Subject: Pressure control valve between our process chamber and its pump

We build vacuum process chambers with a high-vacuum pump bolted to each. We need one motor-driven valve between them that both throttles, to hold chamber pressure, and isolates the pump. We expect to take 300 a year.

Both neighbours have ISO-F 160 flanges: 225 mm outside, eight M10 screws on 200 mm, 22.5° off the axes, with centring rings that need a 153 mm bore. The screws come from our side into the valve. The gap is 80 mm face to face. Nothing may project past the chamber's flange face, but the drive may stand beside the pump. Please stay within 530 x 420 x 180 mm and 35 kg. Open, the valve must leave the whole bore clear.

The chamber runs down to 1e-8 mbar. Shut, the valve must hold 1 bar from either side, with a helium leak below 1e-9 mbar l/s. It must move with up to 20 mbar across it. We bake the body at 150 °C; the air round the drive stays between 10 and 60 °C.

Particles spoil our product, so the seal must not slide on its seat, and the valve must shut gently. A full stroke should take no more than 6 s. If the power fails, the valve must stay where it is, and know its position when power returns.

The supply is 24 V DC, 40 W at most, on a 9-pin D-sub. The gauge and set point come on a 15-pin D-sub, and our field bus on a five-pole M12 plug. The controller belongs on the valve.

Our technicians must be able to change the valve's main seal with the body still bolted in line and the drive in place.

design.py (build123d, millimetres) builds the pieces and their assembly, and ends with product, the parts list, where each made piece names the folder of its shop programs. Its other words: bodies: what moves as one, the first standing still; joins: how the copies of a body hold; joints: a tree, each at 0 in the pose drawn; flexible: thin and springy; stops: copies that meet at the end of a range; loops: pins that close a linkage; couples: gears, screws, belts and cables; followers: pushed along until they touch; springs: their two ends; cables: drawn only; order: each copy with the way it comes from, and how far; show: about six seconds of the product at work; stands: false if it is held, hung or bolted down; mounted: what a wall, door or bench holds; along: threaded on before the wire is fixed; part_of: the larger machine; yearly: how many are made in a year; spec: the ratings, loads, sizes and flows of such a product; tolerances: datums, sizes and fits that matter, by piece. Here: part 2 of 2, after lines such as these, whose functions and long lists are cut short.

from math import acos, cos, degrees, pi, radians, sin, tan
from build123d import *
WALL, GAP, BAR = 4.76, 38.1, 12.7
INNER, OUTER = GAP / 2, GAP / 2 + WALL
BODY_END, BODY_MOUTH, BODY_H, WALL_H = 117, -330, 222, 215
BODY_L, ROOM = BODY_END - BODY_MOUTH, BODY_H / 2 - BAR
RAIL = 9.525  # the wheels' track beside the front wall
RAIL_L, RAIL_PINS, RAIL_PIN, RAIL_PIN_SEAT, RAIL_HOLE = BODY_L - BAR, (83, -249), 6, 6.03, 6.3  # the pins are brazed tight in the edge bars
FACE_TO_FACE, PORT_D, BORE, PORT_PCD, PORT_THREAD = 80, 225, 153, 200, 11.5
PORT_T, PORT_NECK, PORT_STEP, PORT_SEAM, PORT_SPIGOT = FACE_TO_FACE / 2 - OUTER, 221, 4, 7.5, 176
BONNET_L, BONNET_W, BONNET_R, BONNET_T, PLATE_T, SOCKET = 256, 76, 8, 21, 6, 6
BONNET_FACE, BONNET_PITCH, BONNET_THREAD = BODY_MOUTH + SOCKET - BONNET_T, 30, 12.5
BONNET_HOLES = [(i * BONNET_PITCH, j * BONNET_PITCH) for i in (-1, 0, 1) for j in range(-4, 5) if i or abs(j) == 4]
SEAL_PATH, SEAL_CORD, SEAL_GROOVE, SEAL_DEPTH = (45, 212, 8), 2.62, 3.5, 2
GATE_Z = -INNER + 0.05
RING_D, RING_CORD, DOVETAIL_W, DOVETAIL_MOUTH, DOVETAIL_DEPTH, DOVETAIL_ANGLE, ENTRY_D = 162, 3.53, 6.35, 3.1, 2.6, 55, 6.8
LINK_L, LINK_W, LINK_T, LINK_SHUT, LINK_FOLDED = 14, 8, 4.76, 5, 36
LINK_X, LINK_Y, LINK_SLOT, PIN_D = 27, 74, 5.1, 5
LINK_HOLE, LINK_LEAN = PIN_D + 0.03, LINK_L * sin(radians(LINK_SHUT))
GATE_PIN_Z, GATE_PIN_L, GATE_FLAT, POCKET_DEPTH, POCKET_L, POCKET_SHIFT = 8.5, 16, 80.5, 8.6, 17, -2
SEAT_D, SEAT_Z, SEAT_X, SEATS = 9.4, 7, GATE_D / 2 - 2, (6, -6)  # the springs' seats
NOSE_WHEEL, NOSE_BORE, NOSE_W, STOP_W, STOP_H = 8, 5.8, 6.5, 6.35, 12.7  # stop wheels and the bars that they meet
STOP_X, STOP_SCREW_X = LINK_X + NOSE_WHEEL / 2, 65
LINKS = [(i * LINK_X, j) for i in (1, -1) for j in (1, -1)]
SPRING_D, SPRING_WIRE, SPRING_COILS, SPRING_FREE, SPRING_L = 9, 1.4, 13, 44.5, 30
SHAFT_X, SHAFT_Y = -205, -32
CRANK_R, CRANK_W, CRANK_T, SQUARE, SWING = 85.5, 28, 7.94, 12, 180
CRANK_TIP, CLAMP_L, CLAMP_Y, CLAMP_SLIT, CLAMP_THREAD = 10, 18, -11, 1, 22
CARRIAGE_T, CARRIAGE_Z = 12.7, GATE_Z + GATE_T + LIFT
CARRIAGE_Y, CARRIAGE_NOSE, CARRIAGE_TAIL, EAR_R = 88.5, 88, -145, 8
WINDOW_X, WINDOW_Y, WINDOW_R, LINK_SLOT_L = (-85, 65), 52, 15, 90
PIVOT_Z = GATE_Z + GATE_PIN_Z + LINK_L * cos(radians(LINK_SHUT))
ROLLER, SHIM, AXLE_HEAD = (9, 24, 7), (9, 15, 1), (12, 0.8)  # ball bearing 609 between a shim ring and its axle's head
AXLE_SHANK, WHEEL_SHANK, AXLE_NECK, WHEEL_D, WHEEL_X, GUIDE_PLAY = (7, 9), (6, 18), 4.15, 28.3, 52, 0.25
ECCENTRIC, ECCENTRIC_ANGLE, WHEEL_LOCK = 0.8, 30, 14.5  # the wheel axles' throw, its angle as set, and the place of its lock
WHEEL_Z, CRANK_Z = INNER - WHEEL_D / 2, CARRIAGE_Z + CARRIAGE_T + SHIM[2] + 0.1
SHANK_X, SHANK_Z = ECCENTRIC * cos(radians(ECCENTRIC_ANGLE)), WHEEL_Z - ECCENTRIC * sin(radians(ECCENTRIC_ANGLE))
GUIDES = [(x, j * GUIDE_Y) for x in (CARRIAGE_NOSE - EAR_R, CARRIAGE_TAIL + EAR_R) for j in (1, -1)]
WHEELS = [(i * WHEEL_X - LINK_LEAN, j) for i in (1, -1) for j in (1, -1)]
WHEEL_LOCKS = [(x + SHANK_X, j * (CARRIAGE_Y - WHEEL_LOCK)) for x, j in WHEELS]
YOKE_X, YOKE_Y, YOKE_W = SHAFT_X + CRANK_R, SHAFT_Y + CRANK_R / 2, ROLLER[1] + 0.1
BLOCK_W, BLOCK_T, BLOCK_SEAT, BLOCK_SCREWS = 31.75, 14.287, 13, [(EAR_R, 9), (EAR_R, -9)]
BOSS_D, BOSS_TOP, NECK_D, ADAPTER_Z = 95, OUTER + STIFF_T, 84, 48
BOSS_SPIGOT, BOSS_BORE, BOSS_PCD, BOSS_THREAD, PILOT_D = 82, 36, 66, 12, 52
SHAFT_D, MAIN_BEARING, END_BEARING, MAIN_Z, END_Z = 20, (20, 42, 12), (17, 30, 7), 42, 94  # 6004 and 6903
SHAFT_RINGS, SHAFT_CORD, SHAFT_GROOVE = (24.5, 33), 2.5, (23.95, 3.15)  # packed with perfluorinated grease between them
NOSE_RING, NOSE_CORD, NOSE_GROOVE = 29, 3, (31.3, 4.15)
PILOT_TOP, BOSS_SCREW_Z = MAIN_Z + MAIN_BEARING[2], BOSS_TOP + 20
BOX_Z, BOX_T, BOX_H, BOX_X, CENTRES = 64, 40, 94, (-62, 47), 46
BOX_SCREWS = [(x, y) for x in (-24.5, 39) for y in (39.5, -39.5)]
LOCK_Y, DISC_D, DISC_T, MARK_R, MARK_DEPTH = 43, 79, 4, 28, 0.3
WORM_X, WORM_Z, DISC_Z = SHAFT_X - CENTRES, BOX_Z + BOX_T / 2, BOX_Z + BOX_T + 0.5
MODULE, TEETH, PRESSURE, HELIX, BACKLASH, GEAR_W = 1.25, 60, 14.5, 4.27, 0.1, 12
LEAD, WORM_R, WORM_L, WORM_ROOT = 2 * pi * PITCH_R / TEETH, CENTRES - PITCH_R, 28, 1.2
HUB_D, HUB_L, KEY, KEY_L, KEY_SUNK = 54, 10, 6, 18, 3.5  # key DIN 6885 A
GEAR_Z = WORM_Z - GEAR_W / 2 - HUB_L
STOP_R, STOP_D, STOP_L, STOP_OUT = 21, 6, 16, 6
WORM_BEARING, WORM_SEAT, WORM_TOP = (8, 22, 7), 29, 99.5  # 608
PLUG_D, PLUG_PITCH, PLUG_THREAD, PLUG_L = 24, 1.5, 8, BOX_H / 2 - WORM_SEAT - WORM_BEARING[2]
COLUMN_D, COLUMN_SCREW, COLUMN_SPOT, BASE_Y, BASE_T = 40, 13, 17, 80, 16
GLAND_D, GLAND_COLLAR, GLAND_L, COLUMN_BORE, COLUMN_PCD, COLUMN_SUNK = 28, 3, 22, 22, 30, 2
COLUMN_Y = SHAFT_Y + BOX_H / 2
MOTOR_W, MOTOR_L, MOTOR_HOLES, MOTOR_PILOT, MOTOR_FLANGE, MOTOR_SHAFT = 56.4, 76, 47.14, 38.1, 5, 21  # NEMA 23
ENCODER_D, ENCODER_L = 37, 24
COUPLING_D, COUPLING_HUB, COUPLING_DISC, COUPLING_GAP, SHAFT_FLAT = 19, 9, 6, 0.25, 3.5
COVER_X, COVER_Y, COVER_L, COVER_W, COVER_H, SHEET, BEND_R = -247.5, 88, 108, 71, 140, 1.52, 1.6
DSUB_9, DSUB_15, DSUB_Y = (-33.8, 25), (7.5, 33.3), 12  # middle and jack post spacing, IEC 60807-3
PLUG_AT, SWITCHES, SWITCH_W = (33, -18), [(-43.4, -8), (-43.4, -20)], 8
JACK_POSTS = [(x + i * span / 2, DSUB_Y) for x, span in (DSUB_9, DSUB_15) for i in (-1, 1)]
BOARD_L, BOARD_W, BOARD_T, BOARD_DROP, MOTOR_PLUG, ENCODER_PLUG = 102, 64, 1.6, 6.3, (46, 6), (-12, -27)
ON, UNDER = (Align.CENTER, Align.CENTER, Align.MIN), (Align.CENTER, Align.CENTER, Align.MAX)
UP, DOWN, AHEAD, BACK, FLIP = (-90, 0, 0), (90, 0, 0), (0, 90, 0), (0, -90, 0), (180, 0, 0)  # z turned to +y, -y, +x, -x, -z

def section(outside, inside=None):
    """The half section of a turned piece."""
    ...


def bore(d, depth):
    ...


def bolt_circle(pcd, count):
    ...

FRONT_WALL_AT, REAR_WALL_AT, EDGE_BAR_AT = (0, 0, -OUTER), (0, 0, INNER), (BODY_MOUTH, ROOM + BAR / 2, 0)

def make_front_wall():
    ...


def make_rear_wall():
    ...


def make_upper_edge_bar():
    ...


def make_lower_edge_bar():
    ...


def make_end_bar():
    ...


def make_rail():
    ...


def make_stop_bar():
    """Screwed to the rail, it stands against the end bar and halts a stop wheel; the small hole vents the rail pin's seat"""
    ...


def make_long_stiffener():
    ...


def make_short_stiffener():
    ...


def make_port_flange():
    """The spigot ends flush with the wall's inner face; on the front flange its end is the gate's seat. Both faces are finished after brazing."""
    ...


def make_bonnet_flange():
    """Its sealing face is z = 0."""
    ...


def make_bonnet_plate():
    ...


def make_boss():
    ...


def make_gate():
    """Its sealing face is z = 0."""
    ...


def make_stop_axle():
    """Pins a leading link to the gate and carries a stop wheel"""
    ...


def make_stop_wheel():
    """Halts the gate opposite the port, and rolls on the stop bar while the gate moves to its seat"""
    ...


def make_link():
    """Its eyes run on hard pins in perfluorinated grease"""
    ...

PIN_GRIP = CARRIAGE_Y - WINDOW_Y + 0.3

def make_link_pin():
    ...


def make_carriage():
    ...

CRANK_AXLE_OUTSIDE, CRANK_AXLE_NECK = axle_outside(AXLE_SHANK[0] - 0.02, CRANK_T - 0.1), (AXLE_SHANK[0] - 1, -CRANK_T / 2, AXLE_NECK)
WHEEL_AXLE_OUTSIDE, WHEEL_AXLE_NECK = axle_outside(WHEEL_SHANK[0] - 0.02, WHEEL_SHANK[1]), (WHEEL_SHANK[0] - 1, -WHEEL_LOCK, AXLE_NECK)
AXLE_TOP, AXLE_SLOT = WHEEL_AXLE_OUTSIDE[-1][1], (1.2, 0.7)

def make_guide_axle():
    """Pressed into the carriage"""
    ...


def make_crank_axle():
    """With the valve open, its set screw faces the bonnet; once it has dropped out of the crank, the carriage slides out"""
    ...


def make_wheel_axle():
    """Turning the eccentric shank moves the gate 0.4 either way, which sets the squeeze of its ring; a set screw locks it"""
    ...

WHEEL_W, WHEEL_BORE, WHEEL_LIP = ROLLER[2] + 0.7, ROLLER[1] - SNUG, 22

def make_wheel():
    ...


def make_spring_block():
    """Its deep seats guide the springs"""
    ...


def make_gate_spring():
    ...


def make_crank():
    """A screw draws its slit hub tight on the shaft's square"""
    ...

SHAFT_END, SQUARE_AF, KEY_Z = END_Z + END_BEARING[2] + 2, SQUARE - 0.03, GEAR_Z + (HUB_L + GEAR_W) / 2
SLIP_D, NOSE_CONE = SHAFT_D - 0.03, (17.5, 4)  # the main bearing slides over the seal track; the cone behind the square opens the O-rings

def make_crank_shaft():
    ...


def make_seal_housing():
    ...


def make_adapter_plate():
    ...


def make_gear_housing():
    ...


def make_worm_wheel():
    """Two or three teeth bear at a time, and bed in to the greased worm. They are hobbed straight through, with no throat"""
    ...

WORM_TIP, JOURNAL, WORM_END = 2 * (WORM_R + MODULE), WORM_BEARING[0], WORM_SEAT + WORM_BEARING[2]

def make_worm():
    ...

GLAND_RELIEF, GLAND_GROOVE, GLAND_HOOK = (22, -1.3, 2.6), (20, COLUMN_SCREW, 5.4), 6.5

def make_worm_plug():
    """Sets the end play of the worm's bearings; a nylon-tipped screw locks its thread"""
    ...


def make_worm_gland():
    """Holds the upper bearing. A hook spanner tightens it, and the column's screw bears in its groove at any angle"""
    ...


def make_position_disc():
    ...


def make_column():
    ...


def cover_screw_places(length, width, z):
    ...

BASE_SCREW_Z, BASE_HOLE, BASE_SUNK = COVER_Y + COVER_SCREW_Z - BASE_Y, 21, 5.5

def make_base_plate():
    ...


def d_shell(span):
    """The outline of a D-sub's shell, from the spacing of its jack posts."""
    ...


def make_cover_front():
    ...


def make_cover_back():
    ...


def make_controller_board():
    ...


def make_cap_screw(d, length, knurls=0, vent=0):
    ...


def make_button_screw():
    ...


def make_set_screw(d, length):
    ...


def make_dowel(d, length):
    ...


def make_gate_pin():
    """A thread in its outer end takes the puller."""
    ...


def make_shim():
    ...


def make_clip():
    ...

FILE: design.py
def make_key():
    with BuildPart() as part:
        with BuildSketch():
            SlotOverall(KEY_L, KEY)
        extrude(amount=KEY)
    return part.part


def race(d, outside, width, play=0):
    rim = d + 0.32 * (outside - d) + 2 * play
    return [(rim, 0.3), (rim, 0.3 * width + play), (rim - 1, 0.4 * width + play), (rim - 1, 0.6 * width - play), (rim, 0.7 * width - play), (rim, width - 0.3)]


def make_inner_ring(d, outside, width):
    track = race(d, outside, width)
    with BuildPart() as part:
        revolve(section([(track[0][0], 0), *track[1:-1], (track[0][0], width)], [(d + 0.6, 0), (d, 0.3), (d, width - 0.3), (d + 0.6, width)]))
    return part.part


def make_outer_ring(d, outside, width):
    rim = outside - 0.25 * (outside - d)
    with BuildPart() as part:
        revolve(section([(outside - 0.6, 0), (outside, 0.3), (outside, width - 0.3), (outside - 0.6, width)],
                        [(rim, 0), (rim, 0.3), *race(d, outside, width, 0.05), (rim, width - 0.3), (rim, width)]))
    return part.part


def make_o_ring(d, cord):
    with BuildPart() as part:
        Torus((d + cord) / 2, cord / 2)
    return part.part


def make_bonnet_ring():
    with BuildSketch() as path:
        RectangleRounded(*SEAL_PATH)
    with BuildPart() as part:
        with BuildSketch(Plane(path.wire() @ 0, z_dir=path.wire() % 0)):
            Circle(SEAL_CORD / 2)
        sweep(path=path.wire())
    return part.part


def make_motor():
    """Its mounting face is z = 0. The encoder on its back counts turns without power, so the gate's place is always known."""
    with BuildPart() as part:
        with BuildSketch():
            RectangleRounded(MOTOR_W, MOTOR_W, 4)
        extrude(amount=MOTOR_L)
        Cylinder(ENCODER_D / 2, MOTOR_L + ENCODER_L, align=ON)
        Cylinder(MOTOR_PILOT / 2, 1.6, align=UNDER)
        with Locations((0, 0, MOTOR_L)), GridLocations(MOTOR_HOLES, MOTOR_HOLES, 2, 2):
            bore(5.2, MOTOR_L)
            Box(10, 10, MOTOR_L - MOTOR_FLANGE, align=UNDER, mode=Mode.SUBTRACT)
        with Locations((0, 0, 40)):
            bore(JOURNAL + 0.1, 42)
    return part.part


def make_motor_shaft():
    with BuildPart() as part:
        revolve(section([(JOURNAL, -MOTOR_SHAFT), (JOURNAL, 40)]))
        with Locations((0, SHAFT_FLAT, -MOTOR_SHAFT)):
            Box(JOURNAL, 2, 15, align=(Align.CENTER, Align.MIN, Align.MIN), mode=Mode.SUBTRACT)
    return part.part


def make_coupling_hub():
    """An Oldham coupling's hub; its two dogs stand on z = 0."""
    with BuildPart() as part:
        with BuildSketch():
            Circle(COUPLING_D / 2)
            Rectangle(COUPLING_D, 4, mode=Mode.INTERSECT)
        extrude(amount=2.4)
        Cylinder(COUPLING_D / 2, COUPLING_HUB, align=UNDER)
        with Locations((0, 0, 2.4)):
            bore(JOURNAL, COUPLING_HUB + 2.4)
        with Locations(Location((COUPLING_D / 2, 0, -COUPLING_HUB / 2), AHEAD)):
            bore(4, COUPLING_D / 2)
    return part.part


def make_coupling_disc():
    with BuildPart() as part:
        Cylinder(COUPLING_D / 2, COUPLING_DISC, align=ON)
        Box(COUPLING_D, 4, 2.5, align=ON, mode=Mode.SUBTRACT)
        with Locations((0, 0, COUPLING_DISC)):
            Box(4, COUPLING_D, 2.5, align=UNDER, mode=Mode.SUBTRACT)
    return part.part


def make_d_sub(span, pins):
    """An upright socket on the board; its flange bears on the cover at z = 0."""
    with BuildPart() as part:
        with BuildSketch():
            RectangleRounded(span + 5.8, 12.5, 1)
        extrude(amount=-BOARD_DROP)
        extrude(d_shell(span), 6.2, dir=(0, 0, 1))
        with GridLocations(span, 0, 2, 1):
            bore(2.85, BOARD_DROP)
        with Locations([((i - (pins - 1) / 2) * 1.385, -1.42 if i % 2 else 1.42, 6.2) for i in range(pins)]):
            bore(1.1, 4)
    return part.part


def make_jack_post():
    with BuildPart() as part:
        with BuildSketch():
            RegularPolygon(4.75 / 2, 6, major_radius=False)
        extrude(amount=4.8)
        Cylinder(2.85 / 2, 6, align=UNDER)
        with Locations((0, 0, 4.8)):
            bore(2.85, 4)
    return part.part


def make_bus_plug():
    """M12 x 1, five poles, IEC 61076-2-101; its shoulder bears on the cover at z = 0."""
    with BuildPart() as part:
        revolve(section([(16, -BOARD_DROP), (16, 0), (12, 0), (12, 18), (11, 18.5)]))
        with Locations((0, 0, 18.5)):
            bore(8.3, 9)
        with Locations((0, 0, 9.5)):
            Cylinder(0.5, 6.5, align=ON)
            with bolt_circle(5, 4):
                Cylinder(0.5, 6.5, align=ON)
    return part.part


def make_plug_nut():
    with BuildPart() as part:
        with BuildSketch():
            RegularPolygon(9, 6, major_radius=False, rotation=30)
        extrude(amount=7)
        revolve(section([(20, 0), (20, 4), (15, 7)], [(12, 0), (12, 7)]), mode=Mode.INTERSECT)
    return part.part


def make_address_switch():
    with BuildPart() as part:
        Box(SWITCH_W, SWITCH_W, BOARD_DROP + SHEET + 0.3, align=ON)
        with Locations((0, 0, BOARD_DROP + SHEET + 0.3)):
            Box(3.5, 0.8, 1, align=UNDER, mode=Mode.SUBTRACT)
    return part.part


# ---------------------------------------------------------------- assembly
VALVE = Pos(0, 0, BONNET_L / 2) * Plane.YZ.location


def at(x, y, z, turn=(0, 0, 0)):
    return VALVE * Location((x, y, z), turn)


def on_shaft(z, x=0, y=0, turn=(0, 0, 0)):
    return at(SHAFT_X + x, SHAFT_Y + y, z, turn)


def on_worm(y, turn=UP):
    return at(WORM_X, y, WORM_Z, turn)


def outward(j):
    return UP if j > 0 else DOWN


BONNET, BASE, TOP = at(BONNET_FACE, 0, 0, BACK), at(COVER_X, BASE_Y, WORM_Z, UP), at(COVER_X, COVER_Y + COVER_H, WORM_Z, UP)
MOTOR, PANEL, BOARD = on_worm(BASE_Y + BASE_T), TOP * Pos(0, 0, -SHEET), TOP * Pos(0, 0, -SHEET - BOARD_DROP - BOARD_T)
COUPLING = on_worm(SHAFT_Y + WORM_TOP)
HUBS = [COUPLING, COUPLING * Pos(0, 0, COUPLING_DISC + 2 * COUPLING_GAP) * Rot(0, 0, 90) * Rot(*FLIP)]
AXLES = [*[at(x, j * CARRIAGE_Y, WHEEL_Z, outward(j)) * Rot(0, 0, j * ECCENTRIC_ANGLE) for x, j in WHEELS],
         *[at(x, y, CARRIAGE_Z + CARRIAGE_T) for x, y in GUIDES], at(YOKE_X, SHAFT_Y, CRANK_Z, FLIP)]
ROLLERS = [axle * Pos(0, 0, SHIM[2]) for axle in AXLES]
PIVOTS = [at(x - LINK_LEAN, j * WINDOW_Y, PIVOT_Z, outward(j)) for x, j in LINKS]
STOP_AXLES = [at(x, j * GATE_FLAT, GATE_Z + GATE_PIN_Z, outward(j)) for x, j in LINKS[:2]]
WORM_BEARINGS = [on_worm(SHAFT_Y + j * WORM_SEAT, outward(j)) for j in (1, -1)]

if __name__ == "__main__":
    rail, rail_pin, port_flange = make_rail(), make_dowel(RAIL_PIN, 20), make_port_flange()
    link, link_pin, gate_pin, clip = make_link(), make_link_pin(), make_gate_pin(), make_clip()
    guide_axle, wheel, roller_inner, roller_outer = make_guide_axle(), make_wheel(), make_inner_ring(*ROLLER), make_outer_ring(*ROLLER)
    bonnet_screw, box_screw, boss_screw, block_screw = make_cap_screw(8, 16, 30), make_cap_screw(8, 55, 30), make_cap_screw(6, 30), make_cap_screw(4, 20)
    m5_screw, base_screw, cover_screw, set_screw = make_cap_screw(5, 12), make_cap_screw(3, 16), make_button_screw(), make_set_screw(4, 6)
    worm_inner, worm_outer, shaft_ring = make_inner_ring(*WORM_BEARING), make_outer_ring(*WORM_BEARING), make_o_ring(SHAFT_D - 0.5, SHAFT_CORD)
    stop_bar, stop_axle, stop_wheel, spring, wheel_axle = make_stop_bar(), make_stop_axle(), make_stop_wheel(), make_gate_spring(), make_wheel_axle()
    hub, jack_post, switch, shim = make_coupling_hub(), make_jack_post(), make_address_switch(), make_shim()
    stop_screw, axle_screw = make_cap_screw(4, 12, vent=1), make_set_screw(4, 5)
    assembly = Compound(children=[
        at(*REAR_WALL_AT) * make_rear_wall(),  # Rear wall-1
        at(*FRONT_WALL_AT) * make_front_wall(),  # Front wall-1
        at(*EDGE_BAR_AT) * make_upper_edge_bar(),  # Upper edge bar-1
        at(0, 0, 0, FLIP) * Pos(EDGE_BAR_AT) * make_lower_edge_bar(),  # Lower edge bar-1
        at(BODY_END - BAR / 2, 0, 0) * make_end_bar(),  # End bar-1
        *[at(BODY_MOUTH, j * (ROOM - RAIL / 2), RAIL / 2 - INNER) * rail for j in (1, -1)],  # Rail
        *[at(x, j * (BODY_H / 2 + 1), RAIL / 2 - INNER, outward(-j)) * rail_pin for j in (1, -1) for x in RAIL_PINS],  # Rail pin
        *[at(STOP_X, j * (ROOM - RAIL - STOP_W / 2), -INNER) * stop_bar for j in (1, -1)],  # Stop bar
        *[at(STOP_SCREW_X, j * (ROOM - RAIL - STOP_W), RAIL / 2 - INNER, outward(-j)) * stop_screw for j in (1, -1)],  # Stop screw
        at(SHAFT_X, 0, -OUTER, FLIP) * make_long_stiffener(),  # Long stiffener-1
        on_shaft(OUTER) * make_short_stiffener(),  # Short stiffener-1
        on_shaft(0) * make_boss(),  # Boss-1
        at(0, 0, -OUTER, FLIP) * port_flange,  # Port flange-1
        at(0, 0, OUTER) * port_flange,  # Port flange-2
        BONNET * make_bonnet_flange(),  # Bonnet flange-1
        BONNET * Pos(0, 0, SEAL_CORD / 2 - SEAL_DEPTH) * make_bonnet_ring(),  # Bonnet O-ring-1
        BONNET * make_bonnet_plate(),  # Bonnet plate-1
        *[BONNET * Pos(x, y, PLATE_T) * bonnet_screw for x, y in BONNET_HOLES],  # Bonnet screw
        at(0, 0, GATE_Z) * make_gate(),  # Gate-1
        at(0, 0, GATE_Z + DOVETAIL_DEPTH - RING_CORD / 2) * make_o_ring(RING_D - RING_CORD, RING_CORD),  # Gate O-ring-1
        *[place * stop_axle for place in STOP_AXLES],  # Stop axle
        *[place * Pos(0, 0, 0.1) * stop_wheel for place in STOP_AXLES],  # Stop wheel
        *[at(x, j * GATE_FLAT, GATE_Z + GATE_PIN_Z, outward(-j)) * gate_pin for x, j in LINKS[2:]],  # Gate pin
        *[at(x - LINK_LEAN / 2, j * LINK_Y, (PIVOT_Z + GATE_Z + GATE_PIN_Z) / 2, (90, 0, 90 + LINK_SHUT)) * link for x, j in LINKS],  # Link
        at(0, 0, CARRIAGE_Z) * make_carriage(),  # Carriage-1
        *[place * link_pin for place in PIVOTS],  # Link pin
        *[place * Pos(0, 0, PIN_GRIP) * Rot(0, 0, 90 - 90 * j) * clip for place, (x, j) in zip(PIVOTS, LINKS)],  # Pin clip
        *[place * wheel_axle for place in AXLES[:4]],  # Wheel axle
        *[at(x, y, SHANK_Z - WHEEL_AXLE_NECK[0] / 2 - 5, FLIP) * axle_screw for x, y in WHEEL_LOCKS],  # Axle set screw
        *[place * guide_axle for place in AXLES[4:8]],  # Guide axle
        AXLES[8] * make_crank_axle(),  # Crank axle-1
        *[place * shim for place in AXLES],  # Shim ring
        *[place * roller_inner for place in ROLLERS],  # Roller inner ring
        *[place * roller_outer for place in ROLLERS],  # Roller outer ring
        *[place * wheel for place in ROLLERS[:4]],  # Wheel
        at(CARRIAGE_TAIL, 0, CARRIAGE_Z - BLOCK_T) * make_spring_block(),  # Spring block-1
        *[at(CARRIAGE_TAIL + x, y, CARRIAGE_Z - BLOCK_T + 4.5, FLIP) * block_screw for x, y in BLOCK_SCREWS],  # Block screw
        *[at(-SEAT_X, y, GATE_Z + SEAT_Z, BACK) * spring for y in SEATS],  # Gate spring
        on_shaft(CRANK_Z) * make_crank(),  # Crank-1
        on_shaft(CRANK_Z + CRANK_T / 2, -CRANK_W / 2, CLAMP_Y, BACK) * make_cap_screw(4, 20, vent=1),  # Clamp screw-1
        on_shaft(CRANK_Z + CRANK_T / 2, CRANK_R + CRANK_AXLE_NECK[0] / 2 + 6, turn=AHEAD) * set_screw,  # Crank set screw-1
        on_shaft(0) * make_crank_shaft(),  # Crank shaft-1
        on_shaft(0) * make_seal_housing(),  # Seal housing-1
        on_shaft(NOSE_RING) * make_o_ring(NOSE_GROOVE[0] - 0.3, NOSE_CORD),  # Housing O-ring-1
        *[on_shaft(z) * shaft_ring for z in SHAFT_RINGS],  # Shaft O-ring
        on_shaft(MAIN_Z) * make_inner_ring(*MAIN_BEARING),  # Main bearing inner ring-1
        on_shaft(MAIN_Z) * make_outer_ring(*MAIN_BEARING),  # Main bearing outer ring-1
        on_shaft(ADAPTER_Z) * make_adapter_plate(),  # Adapter plate-1
        *[on_shaft(BOSS_SCREW_Z) * place * boss_screw for place in bolt_circle(BOSS_PCD, 4)],  # Adapter screw
        on_shaft(KEY_Z, SHAFT_D / 2 - KEY_SUNK, turn=AHEAD) * make_key(),  # Key-1
        on_shaft(GEAR_Z) * make_worm_wheel(),  # Worm wheel-1
        on_shaft(GEAR_Z + HUB_L / 2, 0, SHAFT_D / 2 + 16 - 0.015, UP) * make_set_screw(5, 16),  # Wheel set screw-1
        on_shaft(GEAR_Z - STOP_OUT, -STOP_R) * make_dowel(STOP_D, STOP_L),  # Stop pin-1
        on_shaft(BOX_Z) * make_gear_housing(),  # Gear housing-1
        on_shaft(END_Z) * make_inner_ring(*END_BEARING),  # End bearing inner ring-1
        on_shaft(END_Z) * make_outer_ring(*END_BEARING),  # End bearing outer ring-1
        *[on_shaft(BOX_Z + BOX_T, x, y) * box_screw for x, y in BOX_SCREWS],  # Gearbox screw
        on_shaft(DISC_Z) * make_position_disc(),  # Position disc-1
        on_shaft(DISC_Z + DISC_T) * m5_screw,  # Disc screw-1
        on_worm(SHAFT_Y) * make_worm(),  # Worm-1
        *[place * worm_inner for place in WORM_BEARINGS],  # Worm bearing inner ring
        *[place * worm_outer for place in WORM_BEARINGS],  # Worm bearing outer ring
        on_worm(SHAFT_Y - BOX_H / 2, DOWN) * make_worm_plug(),  # Worm plug-1
        on_worm(COLUMN_Y) * make_worm_gland(),  # Worm gland-1
        *[on_shaft(WORM_Z + PLUG_D / 2 + 6, -CENTRES, j * LOCK_Y) * set_screw for j in (1, -1)],  # Lock screw
        *[place * hub for place in HUBS],  # Coupling hub
        *[place * Location((SHAFT_FLAT + 6, 0, -COUPLING_HUB / 2), AHEAD) * set_screw for place in HUBS],  # Hub set screw
        COUPLING * Pos(0, 0, COUPLING_GAP) * make_coupling_disc(),  # Coupling disc-1
        on_worm(COLUMN_Y) * make_column(),  # Column-1
        at(WORM_X, COLUMN_Y + COLUMN_SCREW, WORM_Z + GLAND_GROOVE[0] / 2 + 8) * make_cap_screw(5, 8),  # Column screw-1
        BASE * make_base_plate(),  # Base plate-1
        *[MOTOR * Pos(0, 0, -BASE_SUNK) * place * base_screw for place in bolt_circle(COLUMN_PCD, 4)],  # Base screw
        MOTOR * make_motor(),  # Motor-1
        MOTOR * make_motor_shaft(),  # Motor shaft-1
        *[MOTOR * Pos(0, 0, MOTOR_FLANGE) * place * m5_screw for place in GridLocations(MOTOR_HOLES, MOTOR_HOLES, 2, 2)],  # Motor screw
        TOP * make_cover_front(),  # Cover front-1
        TOP * make_cover_back(),  # Cover back-1
        *[BASE * place * cover_screw for place in cover_screw_places(COVER_L, COVER_W, BASE_SCREW_Z)],  # Cover screw
        BOARD * make_controller_board(),  # Controller board-1
        PANEL * Pos(DSUB_9[0], DSUB_Y) * make_d_sub(DSUB_9[1], 9),  # Power socket-1
        PANEL * Pos(DSUB_15[0], DSUB_Y) * make_d_sub(DSUB_15[1], 15),  # Gauge socket-1
        *[TOP * Pos(x, y) * jack_post for x, y in JACK_POSTS],  # Jack post
        PANEL * Pos(*PLUG_AT) * make_bus_plug(),  # Bus plug-1
        TOP * Pos(*PLUG_AT) * make_plug_nut(),  # Plug nut-1
        *[BOARD * Pos(x, y, BOARD_T) * switch for x, y in SWITCHES],  # Address switch
    ])


# ---------------------------------------------------------------- product
def point(x, y, z):
    return list(at(x, y, z).position)


def copies(name, numbers):
    return [f"{name}-{k}" for k in (range(1, numbers + 1) if isinstance(numbers, int) else numbers)]


def made(name, material, finish, **more):
    return {name: {"folder": name.lower().replace(" ", "_"), "material": material, "finish": finish, **more}}


def thread(male, d, pitch, start, end):
    return {"male": male, "d": d, "pitch": pitch, "from": list(start), "to": list(end)}


def hinge(name, on, where, axis, **more):
    return {"name": name, "type": "hinge", "on": on, "moves": name, "at": where, "axis": axis, **more}


def put(names, way=None, travel=40, **more):
    return {"put": [names] if isinstance(names, str) else names, **({"from": way, "travel": travel} if way else {}), **more}


def bearing(name, k=1):
    return [f"{name} inner ring-{k}", f"{name} outer ring-{k}"]


# Directions in the product
REAR, FRONT, NOSE, TAIL, ABOVE, BELOW = [1, 0, 0], [-1, 0, 0], [0, 1, 0], [0, -1, 0], [0, 0, 1], [0, 0, -1]
SIDES = [(ABOVE, BELOW, (1, 3)), (BELOW, ABOVE, (2, 4))]
STEEL, ALUMINIUM, BRIGHT, BLACK = "stainless steel 304", "aluminium 6061-T6", "stainless steel", "#202022 anodised aluminium"
STAINLESS = {"material": STEEL, "finish": BRIGHT}
FKM = {"material": "rubber FKM", "finish": "black rubber"}
VACUUM_BEARING = {"bought": "BEARING 609", "material": "stainless steel 440C", "finish": BRIGHT}  # C3 play, perfluorinated grease
STEPPER = "stepper motor NEMA 23, 1.8 deg, 2.8 A, 1.9 Nm, 24 V 18 W, with multi-turn absolute encoder, SSI, 5 V"
OLDHAM = "Oldham coupling 19 x 24, bores 8, 2 Nm"
GATE_PINS, ALL_AXLES = copies("Stop axle", 2) + copies("Gate pin", 2), copies("Wheel axle", 4) + copies("Guide axle", 4) + ["Crank axle-1"]
EDGE_BARS = ["Upper edge bar-1", "Lower edge bar-1"]
# Both leads lie in a loop, as slack for lifting the cover
MOTOR_LOOP = [((40, 0, 96), ABOVE), ((0, 27, 100), TAIL), ((-38, 0, 100), REAR), ((0, -27, 100), NOSE), ((44, -10, 112), ABOVE)]
ENCODER_LOOP = [((-42, 0, 109), REAR), ((0, -27, 107), NOSE), ((28, 0, 109), FRONT), ((0, 24, 111), TAIL), ((-32, -8, 117), REAR)]
WETTED = {**dict.fromkeys(("Front wall", "Rear wall", "Upper edge bar", "Lower edge bar", "End bar", "Boss", "Bonnet flange", "Bonnet plate", "Bonnet O-ring",
                           "Gate", "Gate O-ring", "Carriage", "Spring block", "Crank", "Clamp screw", "Crank set screw", "Crank axle", "Crank shaft",
                           "Seal housing", "Housing O-ring", "Shaft O-ring"), 1),
          **dict.fromkeys(("Port flange", "Rail", "Stop bar", "Stop screw", "Stop axle", "Stop wheel", "Gate pin", "Gate spring", "Block screw"), 2),
          **dict.fromkeys(("Rail pin", "Link", "Link pin", "Pin clip", "Wheel", "Wheel axle", "Axle set screw", "Guide axle"), 4),
          **dict.fromkeys(("Shim ring", "Roller inner ring", "Roller outer ring"), 9)}
TURNS, FOLD = SWING * TEETH, LINK_FOLDED - LINK_SHUT

product = {
    "name": "Throttling soft-shut vacuum gate valve ISO-F 160",
    "yearly": 300,
    "part_of": "vacuum process chamber",
    "stands": False,
    "mounted": copies("Port flange", 2),
    "pieces": {
        **{name: entry for piece in ("Rear wall", "Front wall", "Upper edge bar", "Lower edge bar", "End bar", "Rail", "Long stiffener", "Short stiffener", "Boss",
                                     "Port flange", "Bonnet flange", "Bonnet plate", "Gate", "Link", "Carriage", "Spring block", "Gate spring",
                                     "Crank", "Seal housing", "Cover front", "Cover back") for name, entry in made(piece, STEEL, BRIGHT).items()},
        **made("Stop wheel", "stainless steel 440C", BRIGHT),
        **{name: entry for piece in ("Stop bar", "Stop axle", "Link pin", "Guide axle", "Crank axle", "Wheel axle", "Wheel", "Crank shaft")
           for name, entry in made(piece, "stainless steel 17-4PH", BRIGHT).items()},  # the first three are aged to 44 HRC; the others are cut from H1025 bar
        **made("Adapter plate", ALUMINIUM, "aluminium"),
        **made("Gear housing", ALUMINIUM, "#c81e32 anodised aluminium", threads=[
            thread(False, PLUG_D, PLUG_PITCH, (-CENTRES, j * BOX_H / 2, BOX_T / 2), (-CENTRES, j * (BOX_H / 2 - PLUG_THREAD - 0.5), BOX_T / 2)) for j in (1, -1)]),
        **made("Worm wheel", "bronze CuAl10", "bronze"),
        **made("Worm", "alloy steel 42CrMo4", "steel"),
        **made("Worm plug", STEEL, BRIGHT, threads=[thread(True, PLUG_D, PLUG_PITCH, (0, 0, 0), (0, 0, -PLUG_THREAD))]),
        **made("Worm gland", STEEL, BRIGHT, threads=[thread(True, PLUG_D, PLUG_PITCH, (0, 0, -GLAND_RELIEF[2]), (0, 0, -PLUG_THREAD))]),
        **made("Position disc", ALUMINIUM, BLACK),
        **made("Column", ALUMINIUM, BLACK),
        **made("Base plate", ALUMINIUM, BLACK),
        **made("Controller board", "FR4", "green"),
        "Rail pin": {"bought": "ISO2338 6x20", **STAINLESS},
        "Gate pin": {"bought": "hardened pull dowel DIN 7979 5x16", "material": "stainless steel 420", "finish": BRIGHT},
        "Stop pin": {"bought": "ISO2338 6x16"},
        "Pin clip": {"bought": "DIN6799 4", "flexible": True, **STAINLESS},
        "Key": {"bought": "parallel key DIN 6885 A 6x6x18", "material": "steel C45", "finish": "steel"},
        "Bonnet screw": {"bought": "ISO4762 M8x16", **STAINLESS},
        "Gearbox screw": {"bought": "ISO4762 M8x55", **STAINLESS},
        "Adapter screw": {"bought": "ISO4762 M6x30", **STAINLESS},
        "Block screw": {"bought": "ISO4762 M4x20", **STAINLESS},
        "Clamp screw": {"bought": "vented socket cap screw M4x20", **STAINLESS, "threads": [thread(True, 4, 0.7, (0, 0, 0), (0, 0, -20))]},
        "Stop screw": {"bought": "vented socket cap screw M4x12", **STAINLESS, "threads": [thread(True, 4, 0.7, (0, 0, 0), (0, 0, -12))]},
        "Shim ring": {"bought": "shim ring DIN 988 9x15x1", **STAINLESS},
        "Base screw": {"bought": "ISO4762 M3x16", **STAINLESS},
        "Cover screw": {"bought": "ISO7380 M3x6", **STAINLESS},
        **{name: {"bought": "ISO4762 M5x12", **STAINLESS} for name in ("Disc screw", "Motor screw")},
        "Column screw": {"bought": "ISO4762 M5x8", **STAINLESS},
        **{name: {"bought": "ISO4026 M4x6", **STAINLESS} for name in ("Crank set screw", "Hub set screw")},  # set screws outside the vacuum take thread lock
        "Lock screw": {"bought": "set screw M4x6 with nylon tip", **STAINLESS, "threads": [thread(True, 4, 0.7, (0, 0, 0), (0, 0, -6))]},
        "Axle set screw": {"bought": "ISO4026 M4x5", **STAINLESS},
        "Wheel set screw": {"bought": "ISO4026 M5x16", **STAINLESS},
        "Gate O-ring": {"bought": "ORING 158.34x3.53", **FKM},  # 60 Shore A: 2 kN squeeze it by 22%
        "Bonnet O-ring": {"bought": "O-ring FKM 152.07 x 2.62", **FKM},
        "Housing O-ring": {"bought": "ORING 31x3", **FKM},
        "Shaft O-ring": {"bought": "ORING 19.5x2.5", **FKM},
        "Roller inner ring": VACUUM_BEARING,
        "Roller outer ring": VACUUM_BEARING,
        **{f"{name} bearing {ring} ring": {"bought": f"BEARING {size}"} for name, size in (("Main", 6004), ("End", 6903), ("Worm", 608)) for ring in ("inner", "outer")},
        "Motor": {"bought": STEPPER, "finish": "black paint", "grams": 1130},
        "Motor shaft": {"bought": STEPPER, "finish": "steel", "grams": 23},
        "Coupling hub": {"bought": f"hub of {OLDHAM}", "material": ALUMINIUM, "finish": "aluminium",
                         "threads": [thread(False, 4, 0.7, (COUPLING_D / 2, 0, -COUPLING_HUB / 2), (JOURNAL / 2, 0, -COUPLING_HUB / 2))]},
        "Coupling disc": {"bought": f"disc of {OLDHAM}", "material": "acetal (POM)", "finish": "black plastic"},
        **{name: {"bought": f"D-sub {pins} socket, upright, with 4-40 bushes", "finish": "nickel", "grams": pins,
                  "threads": [thread(False, 2.85, 0.635, (i * span / 2, 0, 0), (i * span / 2, 0, -BOARD_DROP)) for i in (-1, 1)]}
           for name, pins, span in (("Power socket", 9, DSUB_9[1]), ("Gauge socket", 15, DSUB_15[1]))},
        "Jack post": {"bought": "D-sub jack post 4-40", "finish": "nickel", "grams": 1, "threads": [thread(True, 2.85, 0.635, (0, 0, 0), (0, 0, -6))]},
        "Bus plug": {"bought": "M12 panel plug, 5 poles, for boards", "finish": "nickel", "grams": 14, "threads": [thread(True, 12, 1, (0, 0, 0), (0, 0, 18))]},
        "Plug nut": {"bought": "panel nut M12 x 1", "finish": "nickel", "grams": 7, "threads": [thread(False, 12, 1, (0, 0, 0), (0, 0, 7))]},
        "Address switch": {"bought": "rotary BCD code switch 8 x 8", "finish": "#3c4058 plastic", "grams": 1},
    },
    "bodies": {
        "frame": [],
        "motor": ["Motor shaft-1", "Worm-1", "Coupling disc-1", *copies("Coupling hub", 2), *copies("Hub set screw", 2), *copies("Worm bearing inner ring", 2)],
        "crank": ["Crank shaft-1", "Crank-1", "Clamp screw-1", "Crank set screw-1", "Crank axle-1", "Shim ring-9", "Roller inner ring-9", "Key-1", "Worm wheel-1",
                  "Wheel set screw-1", "Stop pin-1", "Main bearing inner ring-1", "End bearing inner ring-1", "Position disc-1", "Disc screw-1"],
        "carriage": ["Carriage-1", "Spring block-1", *copies("Block screw", 2), *copies("Link pin", 4), *copies("Pin clip", 4), *ALL_AXLES[:8],
                     *copies("Axle set screw", 4), *copies("Shim ring", 8), *copies("Roller inner ring", 8)],
        "gate": ["Gate-1", "Gate O-ring-1", *copies("Stop axle", 2), *copies("Gate pin", 2)],
        **{f"stop wheel {k}": [f"Stop wheel-{k}"] for k in (1, 2)},
        **{f"link {k}": [f"Link-{k}"] for k in range(1, 5)},
        **{f"roller {k}": [f"Roller outer ring-{k}"] + [f"Wheel-{k}"] * (k < 5) for k in range(1, 10)},
    },

    "joins": [
        # Vacuum furnace braze, nickel filler; walls and bars are tacked first, and the spigot is milled on them
        *[[wall, bar, "braze"] for wall in ("Front wall-1", "Rear wall-1") for bar in (*EDGE_BARS, "End bar-1", "Bonnet flange-1")],
        *[[bar, other, "braze"] for k, bar in enumerate(EDGE_BARS, 1)
          for other in ("End bar-1", "Bonnet flange-1", f"Rail-{k}", f"Rail pin-{2 * k - 1}", f"Rail pin-{2 * k}")],
        *[[rail, "Front wall-1", "braze"] for rail in copies("Rail", 2)],
        ["Long stiffener-1", "Front wall-1", "braze"], ["Short stiffener-1", "Rear wall-1", "braze"], ["Boss-1", "Rear wall-1", "braze"],
        # TIG before the braze, sealed inside and milled flush with the seat; the tacks outside are not drawn
        ["Port flange-1", "Front wall-1", "weld"], ["Port flange-2", "Rear wall-1", "weld"],
        ["Cover front-1", "Cover back-1", "weld"],
        *[[pin, "Gate-1", "press"] for pin in GATE_PINS],
        *[[axle, "Carriage-1", "press"] for axle in copies("Guide axle", 4)], ["Crank-1", "Crank shaft-1", "clamp"],
        *[[f"Roller inner ring-{k}", axle, "press"] for k, axle in enumerate(ALL_AXLES, 1)],
        *[[f"Roller outer ring-{k}", f"Wheel-{k}", "press"] for k in range(1, 5)],
        ["Main bearing inner ring-1", "Crank shaft-1", "press"], ["Stop pin-1", "Worm wheel-1", "press"],
        *[[f"Worm bearing inner ring-{k}", "Worm-1", "press"] for k in (1, 2)],
        *[[part, "Controller board-1", "solder"] for part in ("Power socket-1", "Gauge socket-1", "Bus plug-1", *copies("Address switch", 2))],
    ],
    "joints": [
        hinge("motor", "frame", point(WORM_X, SHAFT_Y, WORM_Z), ABOVE, range=[0, TURNS]),
        hinge("crank", "frame", point(SHAFT_X, SHAFT_Y, WORM_Z), REAR, range=[0, SWING]),
        {"name": "carriage", "type": "slide", "on": "frame", "moves": "carriage", "at": point(0, 0, WHEEL_Z), "axis": TAIL, "range": [0, 2 * CRANK_R]},
        *[hinge(f"link {k}", "carriage", point(x - LINK_LEAN, j * LINK_Y, PIVOT_Z), BELOW, range=[0, FOLD]) for k, (x, j) in enumerate(LINKS, 1)],
        hinge("gate", "link 1", point(LINK_X, LINK_Y, GATE_Z + GATE_PIN_Z), ABOVE, range=[0, FOLD]),
        *[hinge(f"stop wheel {k}", "gate", list(place.position), ABOVE) for k, place in enumerate(STOP_AXLES, 1)],
        *[hinge(f"roller {k}", "carriage" if k < 9 else "crank", list(place.position), ABOVE if k < 5 else REAR) for k, place in enumerate(ROLLERS, 1)],
    ],
    "couples": [{"follows": "crank", "drive": "motor", "ratio": 1 / TEETH, "between": ["Worm wheel-1", "Worm-1"]},
                {"follows": "gate", "drive": "link 1", "ratio": 1, "between": ["Gate pin-1", "Link-3"]},
                *[{"follows": f"link {k}", "drive": "gate", "ratio": 1, "between": [f"Link-{k}", GATE_PINS[k - 1]]} for k in (2, 3, 4)],
                *[{"follows": f"roller {k}", "drive": "carriage", "friction": True, "between": [f"Wheel-{k}", "Rear wall-1"]} for k in range(1, 5)],
                *[{"follows": f"roller {k}", "drive": "carriage", "friction": True, "between": [f"Roller outer ring-{k}", EDGE_BARS[1]]} for k in (6, 8)]],
    "loops": [
        {"between": ["carriage", "roller 9"], "type": "slot", "at": point(YOKE_X, SHAFT_Y, CRANK_Z - 4), "axis": REAR, "along": ABOVE},
        *[{"between": ["gate", f"link {k}"], "at": point(x, j * LINK_Y, GATE_Z + GATE_PIN_Z), "axis": ABOVE} for k, (x, j) in enumerate(LINKS[1:], 2)],
    ],
    "followers": [{"joint": "link 1", "between": ["Stop wheel-1", "Stop bar-1"], "toward": 1}],
    "stops": [{"joint": "crank", "at": angle, "between": ["Stop pin-1", "Adapter plate-1"]} for angle in (0, SWING)],
    "springs": [{"copy": f"Gate spring-{k}", "from": ["gate", point(-SEAT_X, y, GATE_Z + SEAT_Z)],
                 "to": ["carriage", point(-SEAT_X - SPRING_L, y, GATE_Z + SEAT_Z)]} for k, y in enumerate(SEATS, 1)],
    "cables": [{"d": 4, "finish": "grey plastic", "through": [
        ["frame", list((MOTOR * Pos(start)).position), way], *[["frame", list((BASE * Pos(place)).position), way] for place, way in loop],
        ["frame", list((BOARD * Pos(*plug, -7)).position), ABOVE]]}
        for start, way, loop, plug in (((MOTOR_W / 2, 0, MOTOR_L - 8), NOSE, MOTOR_LOOP, MOTOR_PLUG),
                                       ((-ENCODER_D / 2, 0, MOTOR_L + ENCODER_L - 8), TAIL, ENCODER_LOOP, ENCODER_PLUG))],
    "order": [
        {"group": "front", "steps": [put("Front wall-1"), put("Port flange-1", FRONT)]},
        {"group": "rear", "steps": [put("Rear wall-1"), put("Port flange-2", REAR)]},
        {"group": "body", "steps": [
            put("@front"), put(EDGE_BARS, REAR), put("End bar-1", REAR), put(copies("Rail", 2), REAR),
            put(copies("Rail pin", 2), ABOVE), put(copies("Rail pin", (3, 4)), BELOW), put("@rear", REAR), put("Bonnet flange-1", TAIL),
            put("Boss-1", REAR), put("Short stiffener-1", REAR), put("Long stiffener-1", FRONT)]},
        put("@body"), put(copies("Stop bar", 2), TAIL, 480),
        *[put(f"Stop screw-{k}", path=[[0, 0, -j * 70], [0, -65, 0], [80, 0, 0]]) for k, j in ((1, 1), (2, -1))],
        {"group": "seals", "steps": [put("Seal housing-1"), put("Housing O-ring-1", FRONT), put("Shaft O-ring-1", FRONT), put("Shaft O-ring-2", REAR)]},
        put("@seals", REAR), put("Crank-1", TAIL, 260),
        {"group": "shaft", "steps": [put("Crank shaft-1"), put(bearing("Main bearing"), FRONT, 50), put("Key-1", NOSE)]},
        put("@shaft", REAR, 60), put("Adapter plate-1", REAR, 70), put(copies("Adapter screw", 4), REAR), put("Clamp screw-1", TAIL, 170),
        # The carriage goes in and out by the bonnet, with the drive in place
        {"group": "gate", "steps": [
            put("Gate-1"), put(copies("Link", 4), REAR), put("Stop wheel-1", ABOVE), put("Stop wheel-2", BELOW),
            put(GATE_PINS[::2], ABOVE), put(GATE_PINS[1::2], BELOW), put("Gate O-ring-1", FRONT)]},
        *[{"group": f"roller {k}", "steps": [*[put(f"Wheel-{k}")] * (k < 5), put(bearing("Roller", k), inward), put(ALL_AXLES[k - 1], out), put(f"Shim ring-{k}", inward)]}
          for out, inward, ks in (*SIDES, (REAR, FRONT, range(5, 9)), (FRONT, REAR, [9])) for k in ks],
        {"group": "carriage", "steps": [
            put("Carriage-1"), *[put(f"@roller {k}", out) for out, _, ks in SIDES for k in ks], *[put(f"@roller {k}", REAR) for k in range(5, 9)],
            put(copies("Axle set screw", 4), FRONT), put("@gate", FRONT), *[put(copies("Link pin", ks), inward, 45) for _, inward, ks in SIDES],
            put(copies("Pin clip", 4), REAR, 15), put(copies("Gate spring", 2), TAIL), put("Spring block-1", TAIL, 60), put(copies("Block screw", 2), FRONT)]},
        put("@carriage", TAIL, 480), put("@roller 9", path=[[-19.5, 0, 0], [0, -260, 0]]), put("Crank set screw-1", path=[[0, 70, 0], [50, 0, 0]]),
        put("Bonnet O-ring-1", TAIL), put("Bonnet plate-1", TAIL), put(copies("Bonnet screw", 20), TAIL),
        {"group": "worm wheel", "steps": [put("Worm wheel-1"), put("Stop pin-1", FRONT)]},
        put("@worm wheel", REAR, 50), put("Wheel set screw-1", ABOVE), put(bearing("End bearing"), REAR),
        put("Gear housing-1", REAR, 50), put(copies("Gearbox screw", 4), REAR, 60), put("Position disc-1", REAR), put("Disc screw-1", REAR),
        put("Worm-1", ABOVE, 90, lead=LEAD, at=point(WORM_X, SHAFT_Y, WORM_Z)),
        put(bearing("Worm bearing", 1), ABOVE, 80), put(bearing("Worm bearing", 2), BELOW), put("Worm gland-1", ABOVE, 75), put("Worm plug-1", BELOW),
        put(copies("Lock screw", 2), REAR), put("Coupling hub-1", ABOVE), put("Hub set screw-1", NOSE), put("Coupling disc-1", ABOVE),
        put("Column-1", ABOVE, 70), put("Column screw-1", REAR), put("Base plate-1", ABOVE), put(copies("Base screw", 4), ABOVE),
        {"group": "motor", "steps": [put(["Motor-1", "Motor shaft-1"]), put("Coupling hub-2", BELOW), put("Hub set screw-2", FRONT)]},
        put("@motor", ABOVE), put(copies("Motor screw", 4), ABOVE, 120),
        {"group": "board", "steps": [put("Controller board-1"), put(["Power socket-1", "Gauge socket-1", "Bus plug-1", *copies("Address switch", 2)], ABOVE)]},
        {"group": "cover", "steps": [put("Cover front-1"), put("Cover back-1", REAR, 90),
                                     put("@board", BELOW, 170), put(copies("Jack post", 4), ABOVE), put("Plug nut-1", ABOVE)]},
        put("@cover", ABOVE, 120), put(copies("Cover screw", 2), REAR), put("Cover screw-3", NOSE), put("Cover screw-4", TAIL),
    ],
    "show": [{"move": {"motor": TURNS}, "seconds": 2.5}, {"move": {"motor": TURNS / 3}, "seconds": 1.5},
             {"move": {"motor": TURNS / 2}, "seconds": 0.7}, {"move": {"motor": 0}, "seconds": 1.8}],
    "tolerances": {  # faces that seal, bearing seats, the guide axles' press fit, and the pivots that set the gate ring's squeeze
        "Port flange": {"features": [{"at": [BORE / 2 + 6, 0, z], "place": 0.05, "ra": 0.8} for z in (-WALL, PORT_T)]},
        "Bonnet flange": {"features": [{"at": [SEAL_PATH[0] / 2, 0, -SEAL_DEPTH], "place": 0.05, "ra": 0.8}]},
        "Bonnet plate": {"features": [{"at": [SEAL_PATH[0] / 2, 0, 0], "place": 0.05, "ra": 0.4}]},
        "Gate": {"features": [{"at": [RING_D / 2, 0, DOVETAIL_DEPTH], "place": 0.05, "ra": 0.8},
                              *[{"at": [x, j * (GATE_FLAT - 2), GATE_PIN_Z], "position": 0.1} for x, j in LINKS]]},
        "Carriage": {"features": [*[{"at": [x - LINK_LEAN, j * (CARRIAGE_Y - 4), PIVOT_Z - CARRIAGE_Z], "position": 0.1} for x, j in LINKS],
                                  *[{"at": [x + SHANK_X, j * (CARRIAGE_Y - 4), SHANK_Z - CARRIAGE_Z], "position": 0.1} for x, j in WHEELS]]},
        "Link": {"features": [{"at": [i * LINK_L / 2, 0, 0], "position": 0.08} for i in (1, -1)]},
        "Crank shaft": {"features": [{"at": [SLIP_D / 2, 0, SHAFT_RINGS[0]], "size": "js7", "ra": 0.4}, {"at": [SHAFT_D / 2, 0, MAIN_Z + 5], "size": "js6"}]},
        "Seal housing": {"features": [{"at": [MAIN_BEARING[1] / 2, 0, MAIN_Z + 5], "size": "H7"},
                                      *[{"at": [SHAFT_GROOVE[0] / 2, 0, z], "size": "H9", "ra": 0.8} for z in SHAFT_RINGS]]},
        **{name: {"features": [{"at": [ROLLER[0] / 2, 0, AXLE_TOP / 2], "size": "js6"}]} for name in ("Wheel axle", "Crank axle")},
        "Guide axle": {"features": [{"at": [d / 2, 0, z], "size": "js6"} for d, z in ((ROLLER[0], AXLE_TOP / 2), (AXLE_SHANK[0], -AXLE_SHANK[1] / 2))]},
        "Wheel": {"features": [{"at": [WHEEL_BORE / 2, 0, WHEEL_W / 2], "size": "JS7"}]},
    },
    "spec": {
        "mates": [["Port flange-1", "ISO-F160 flange", point(0, 0, -FACE_TO_FACE / 2), FRONT], ["Port flange-2", "ISO-F160 flange", point(0, 0, FACE_TO_FACE / 2), REAR]],
        "vacuum": ["Front wall-1", "Rear wall-1", "Bonnet plate-1"], "mbar": 1e-8, "bake_c": 150, "bar": 1, "range_c": [10, 60],  # only the body is baked
        "wetted": [name for piece, count in WETTED.items() for name in copies(piece, count)],
        "volts": 24, "watts": 36, "rpm": 450,
        "flows": [{"of": "nitrogen", "bar": 1, "in": point(0, 0, 5 - FACE_TO_FACE / 2), "out": point(0, 0, FACE_TO_FACE / 2 - 5),
                   "open": {"motor": TURNS, "crank": SWING, "carriage": 2 * CRANK_R, "gate": FOLD, **{f"link {k}": FOLD for k in range(1, 5)}},
                   "shut": {"motor": 0}, "bore": 150}],
        "work": [{"drive": "motor", "by": "motor", "out": "carriage", "travel": 2 * CRANK_R, "newtons": 50, "rated": 400}],  # N mm at full speed; 1200 when slow
        "loads": [{"on": "Gate-1", "newtons": 4100, "way": REAR}, {"joint": "crank", "newton_metres": 9}],  # 1 bar and the ring; seating the gate
    },
}
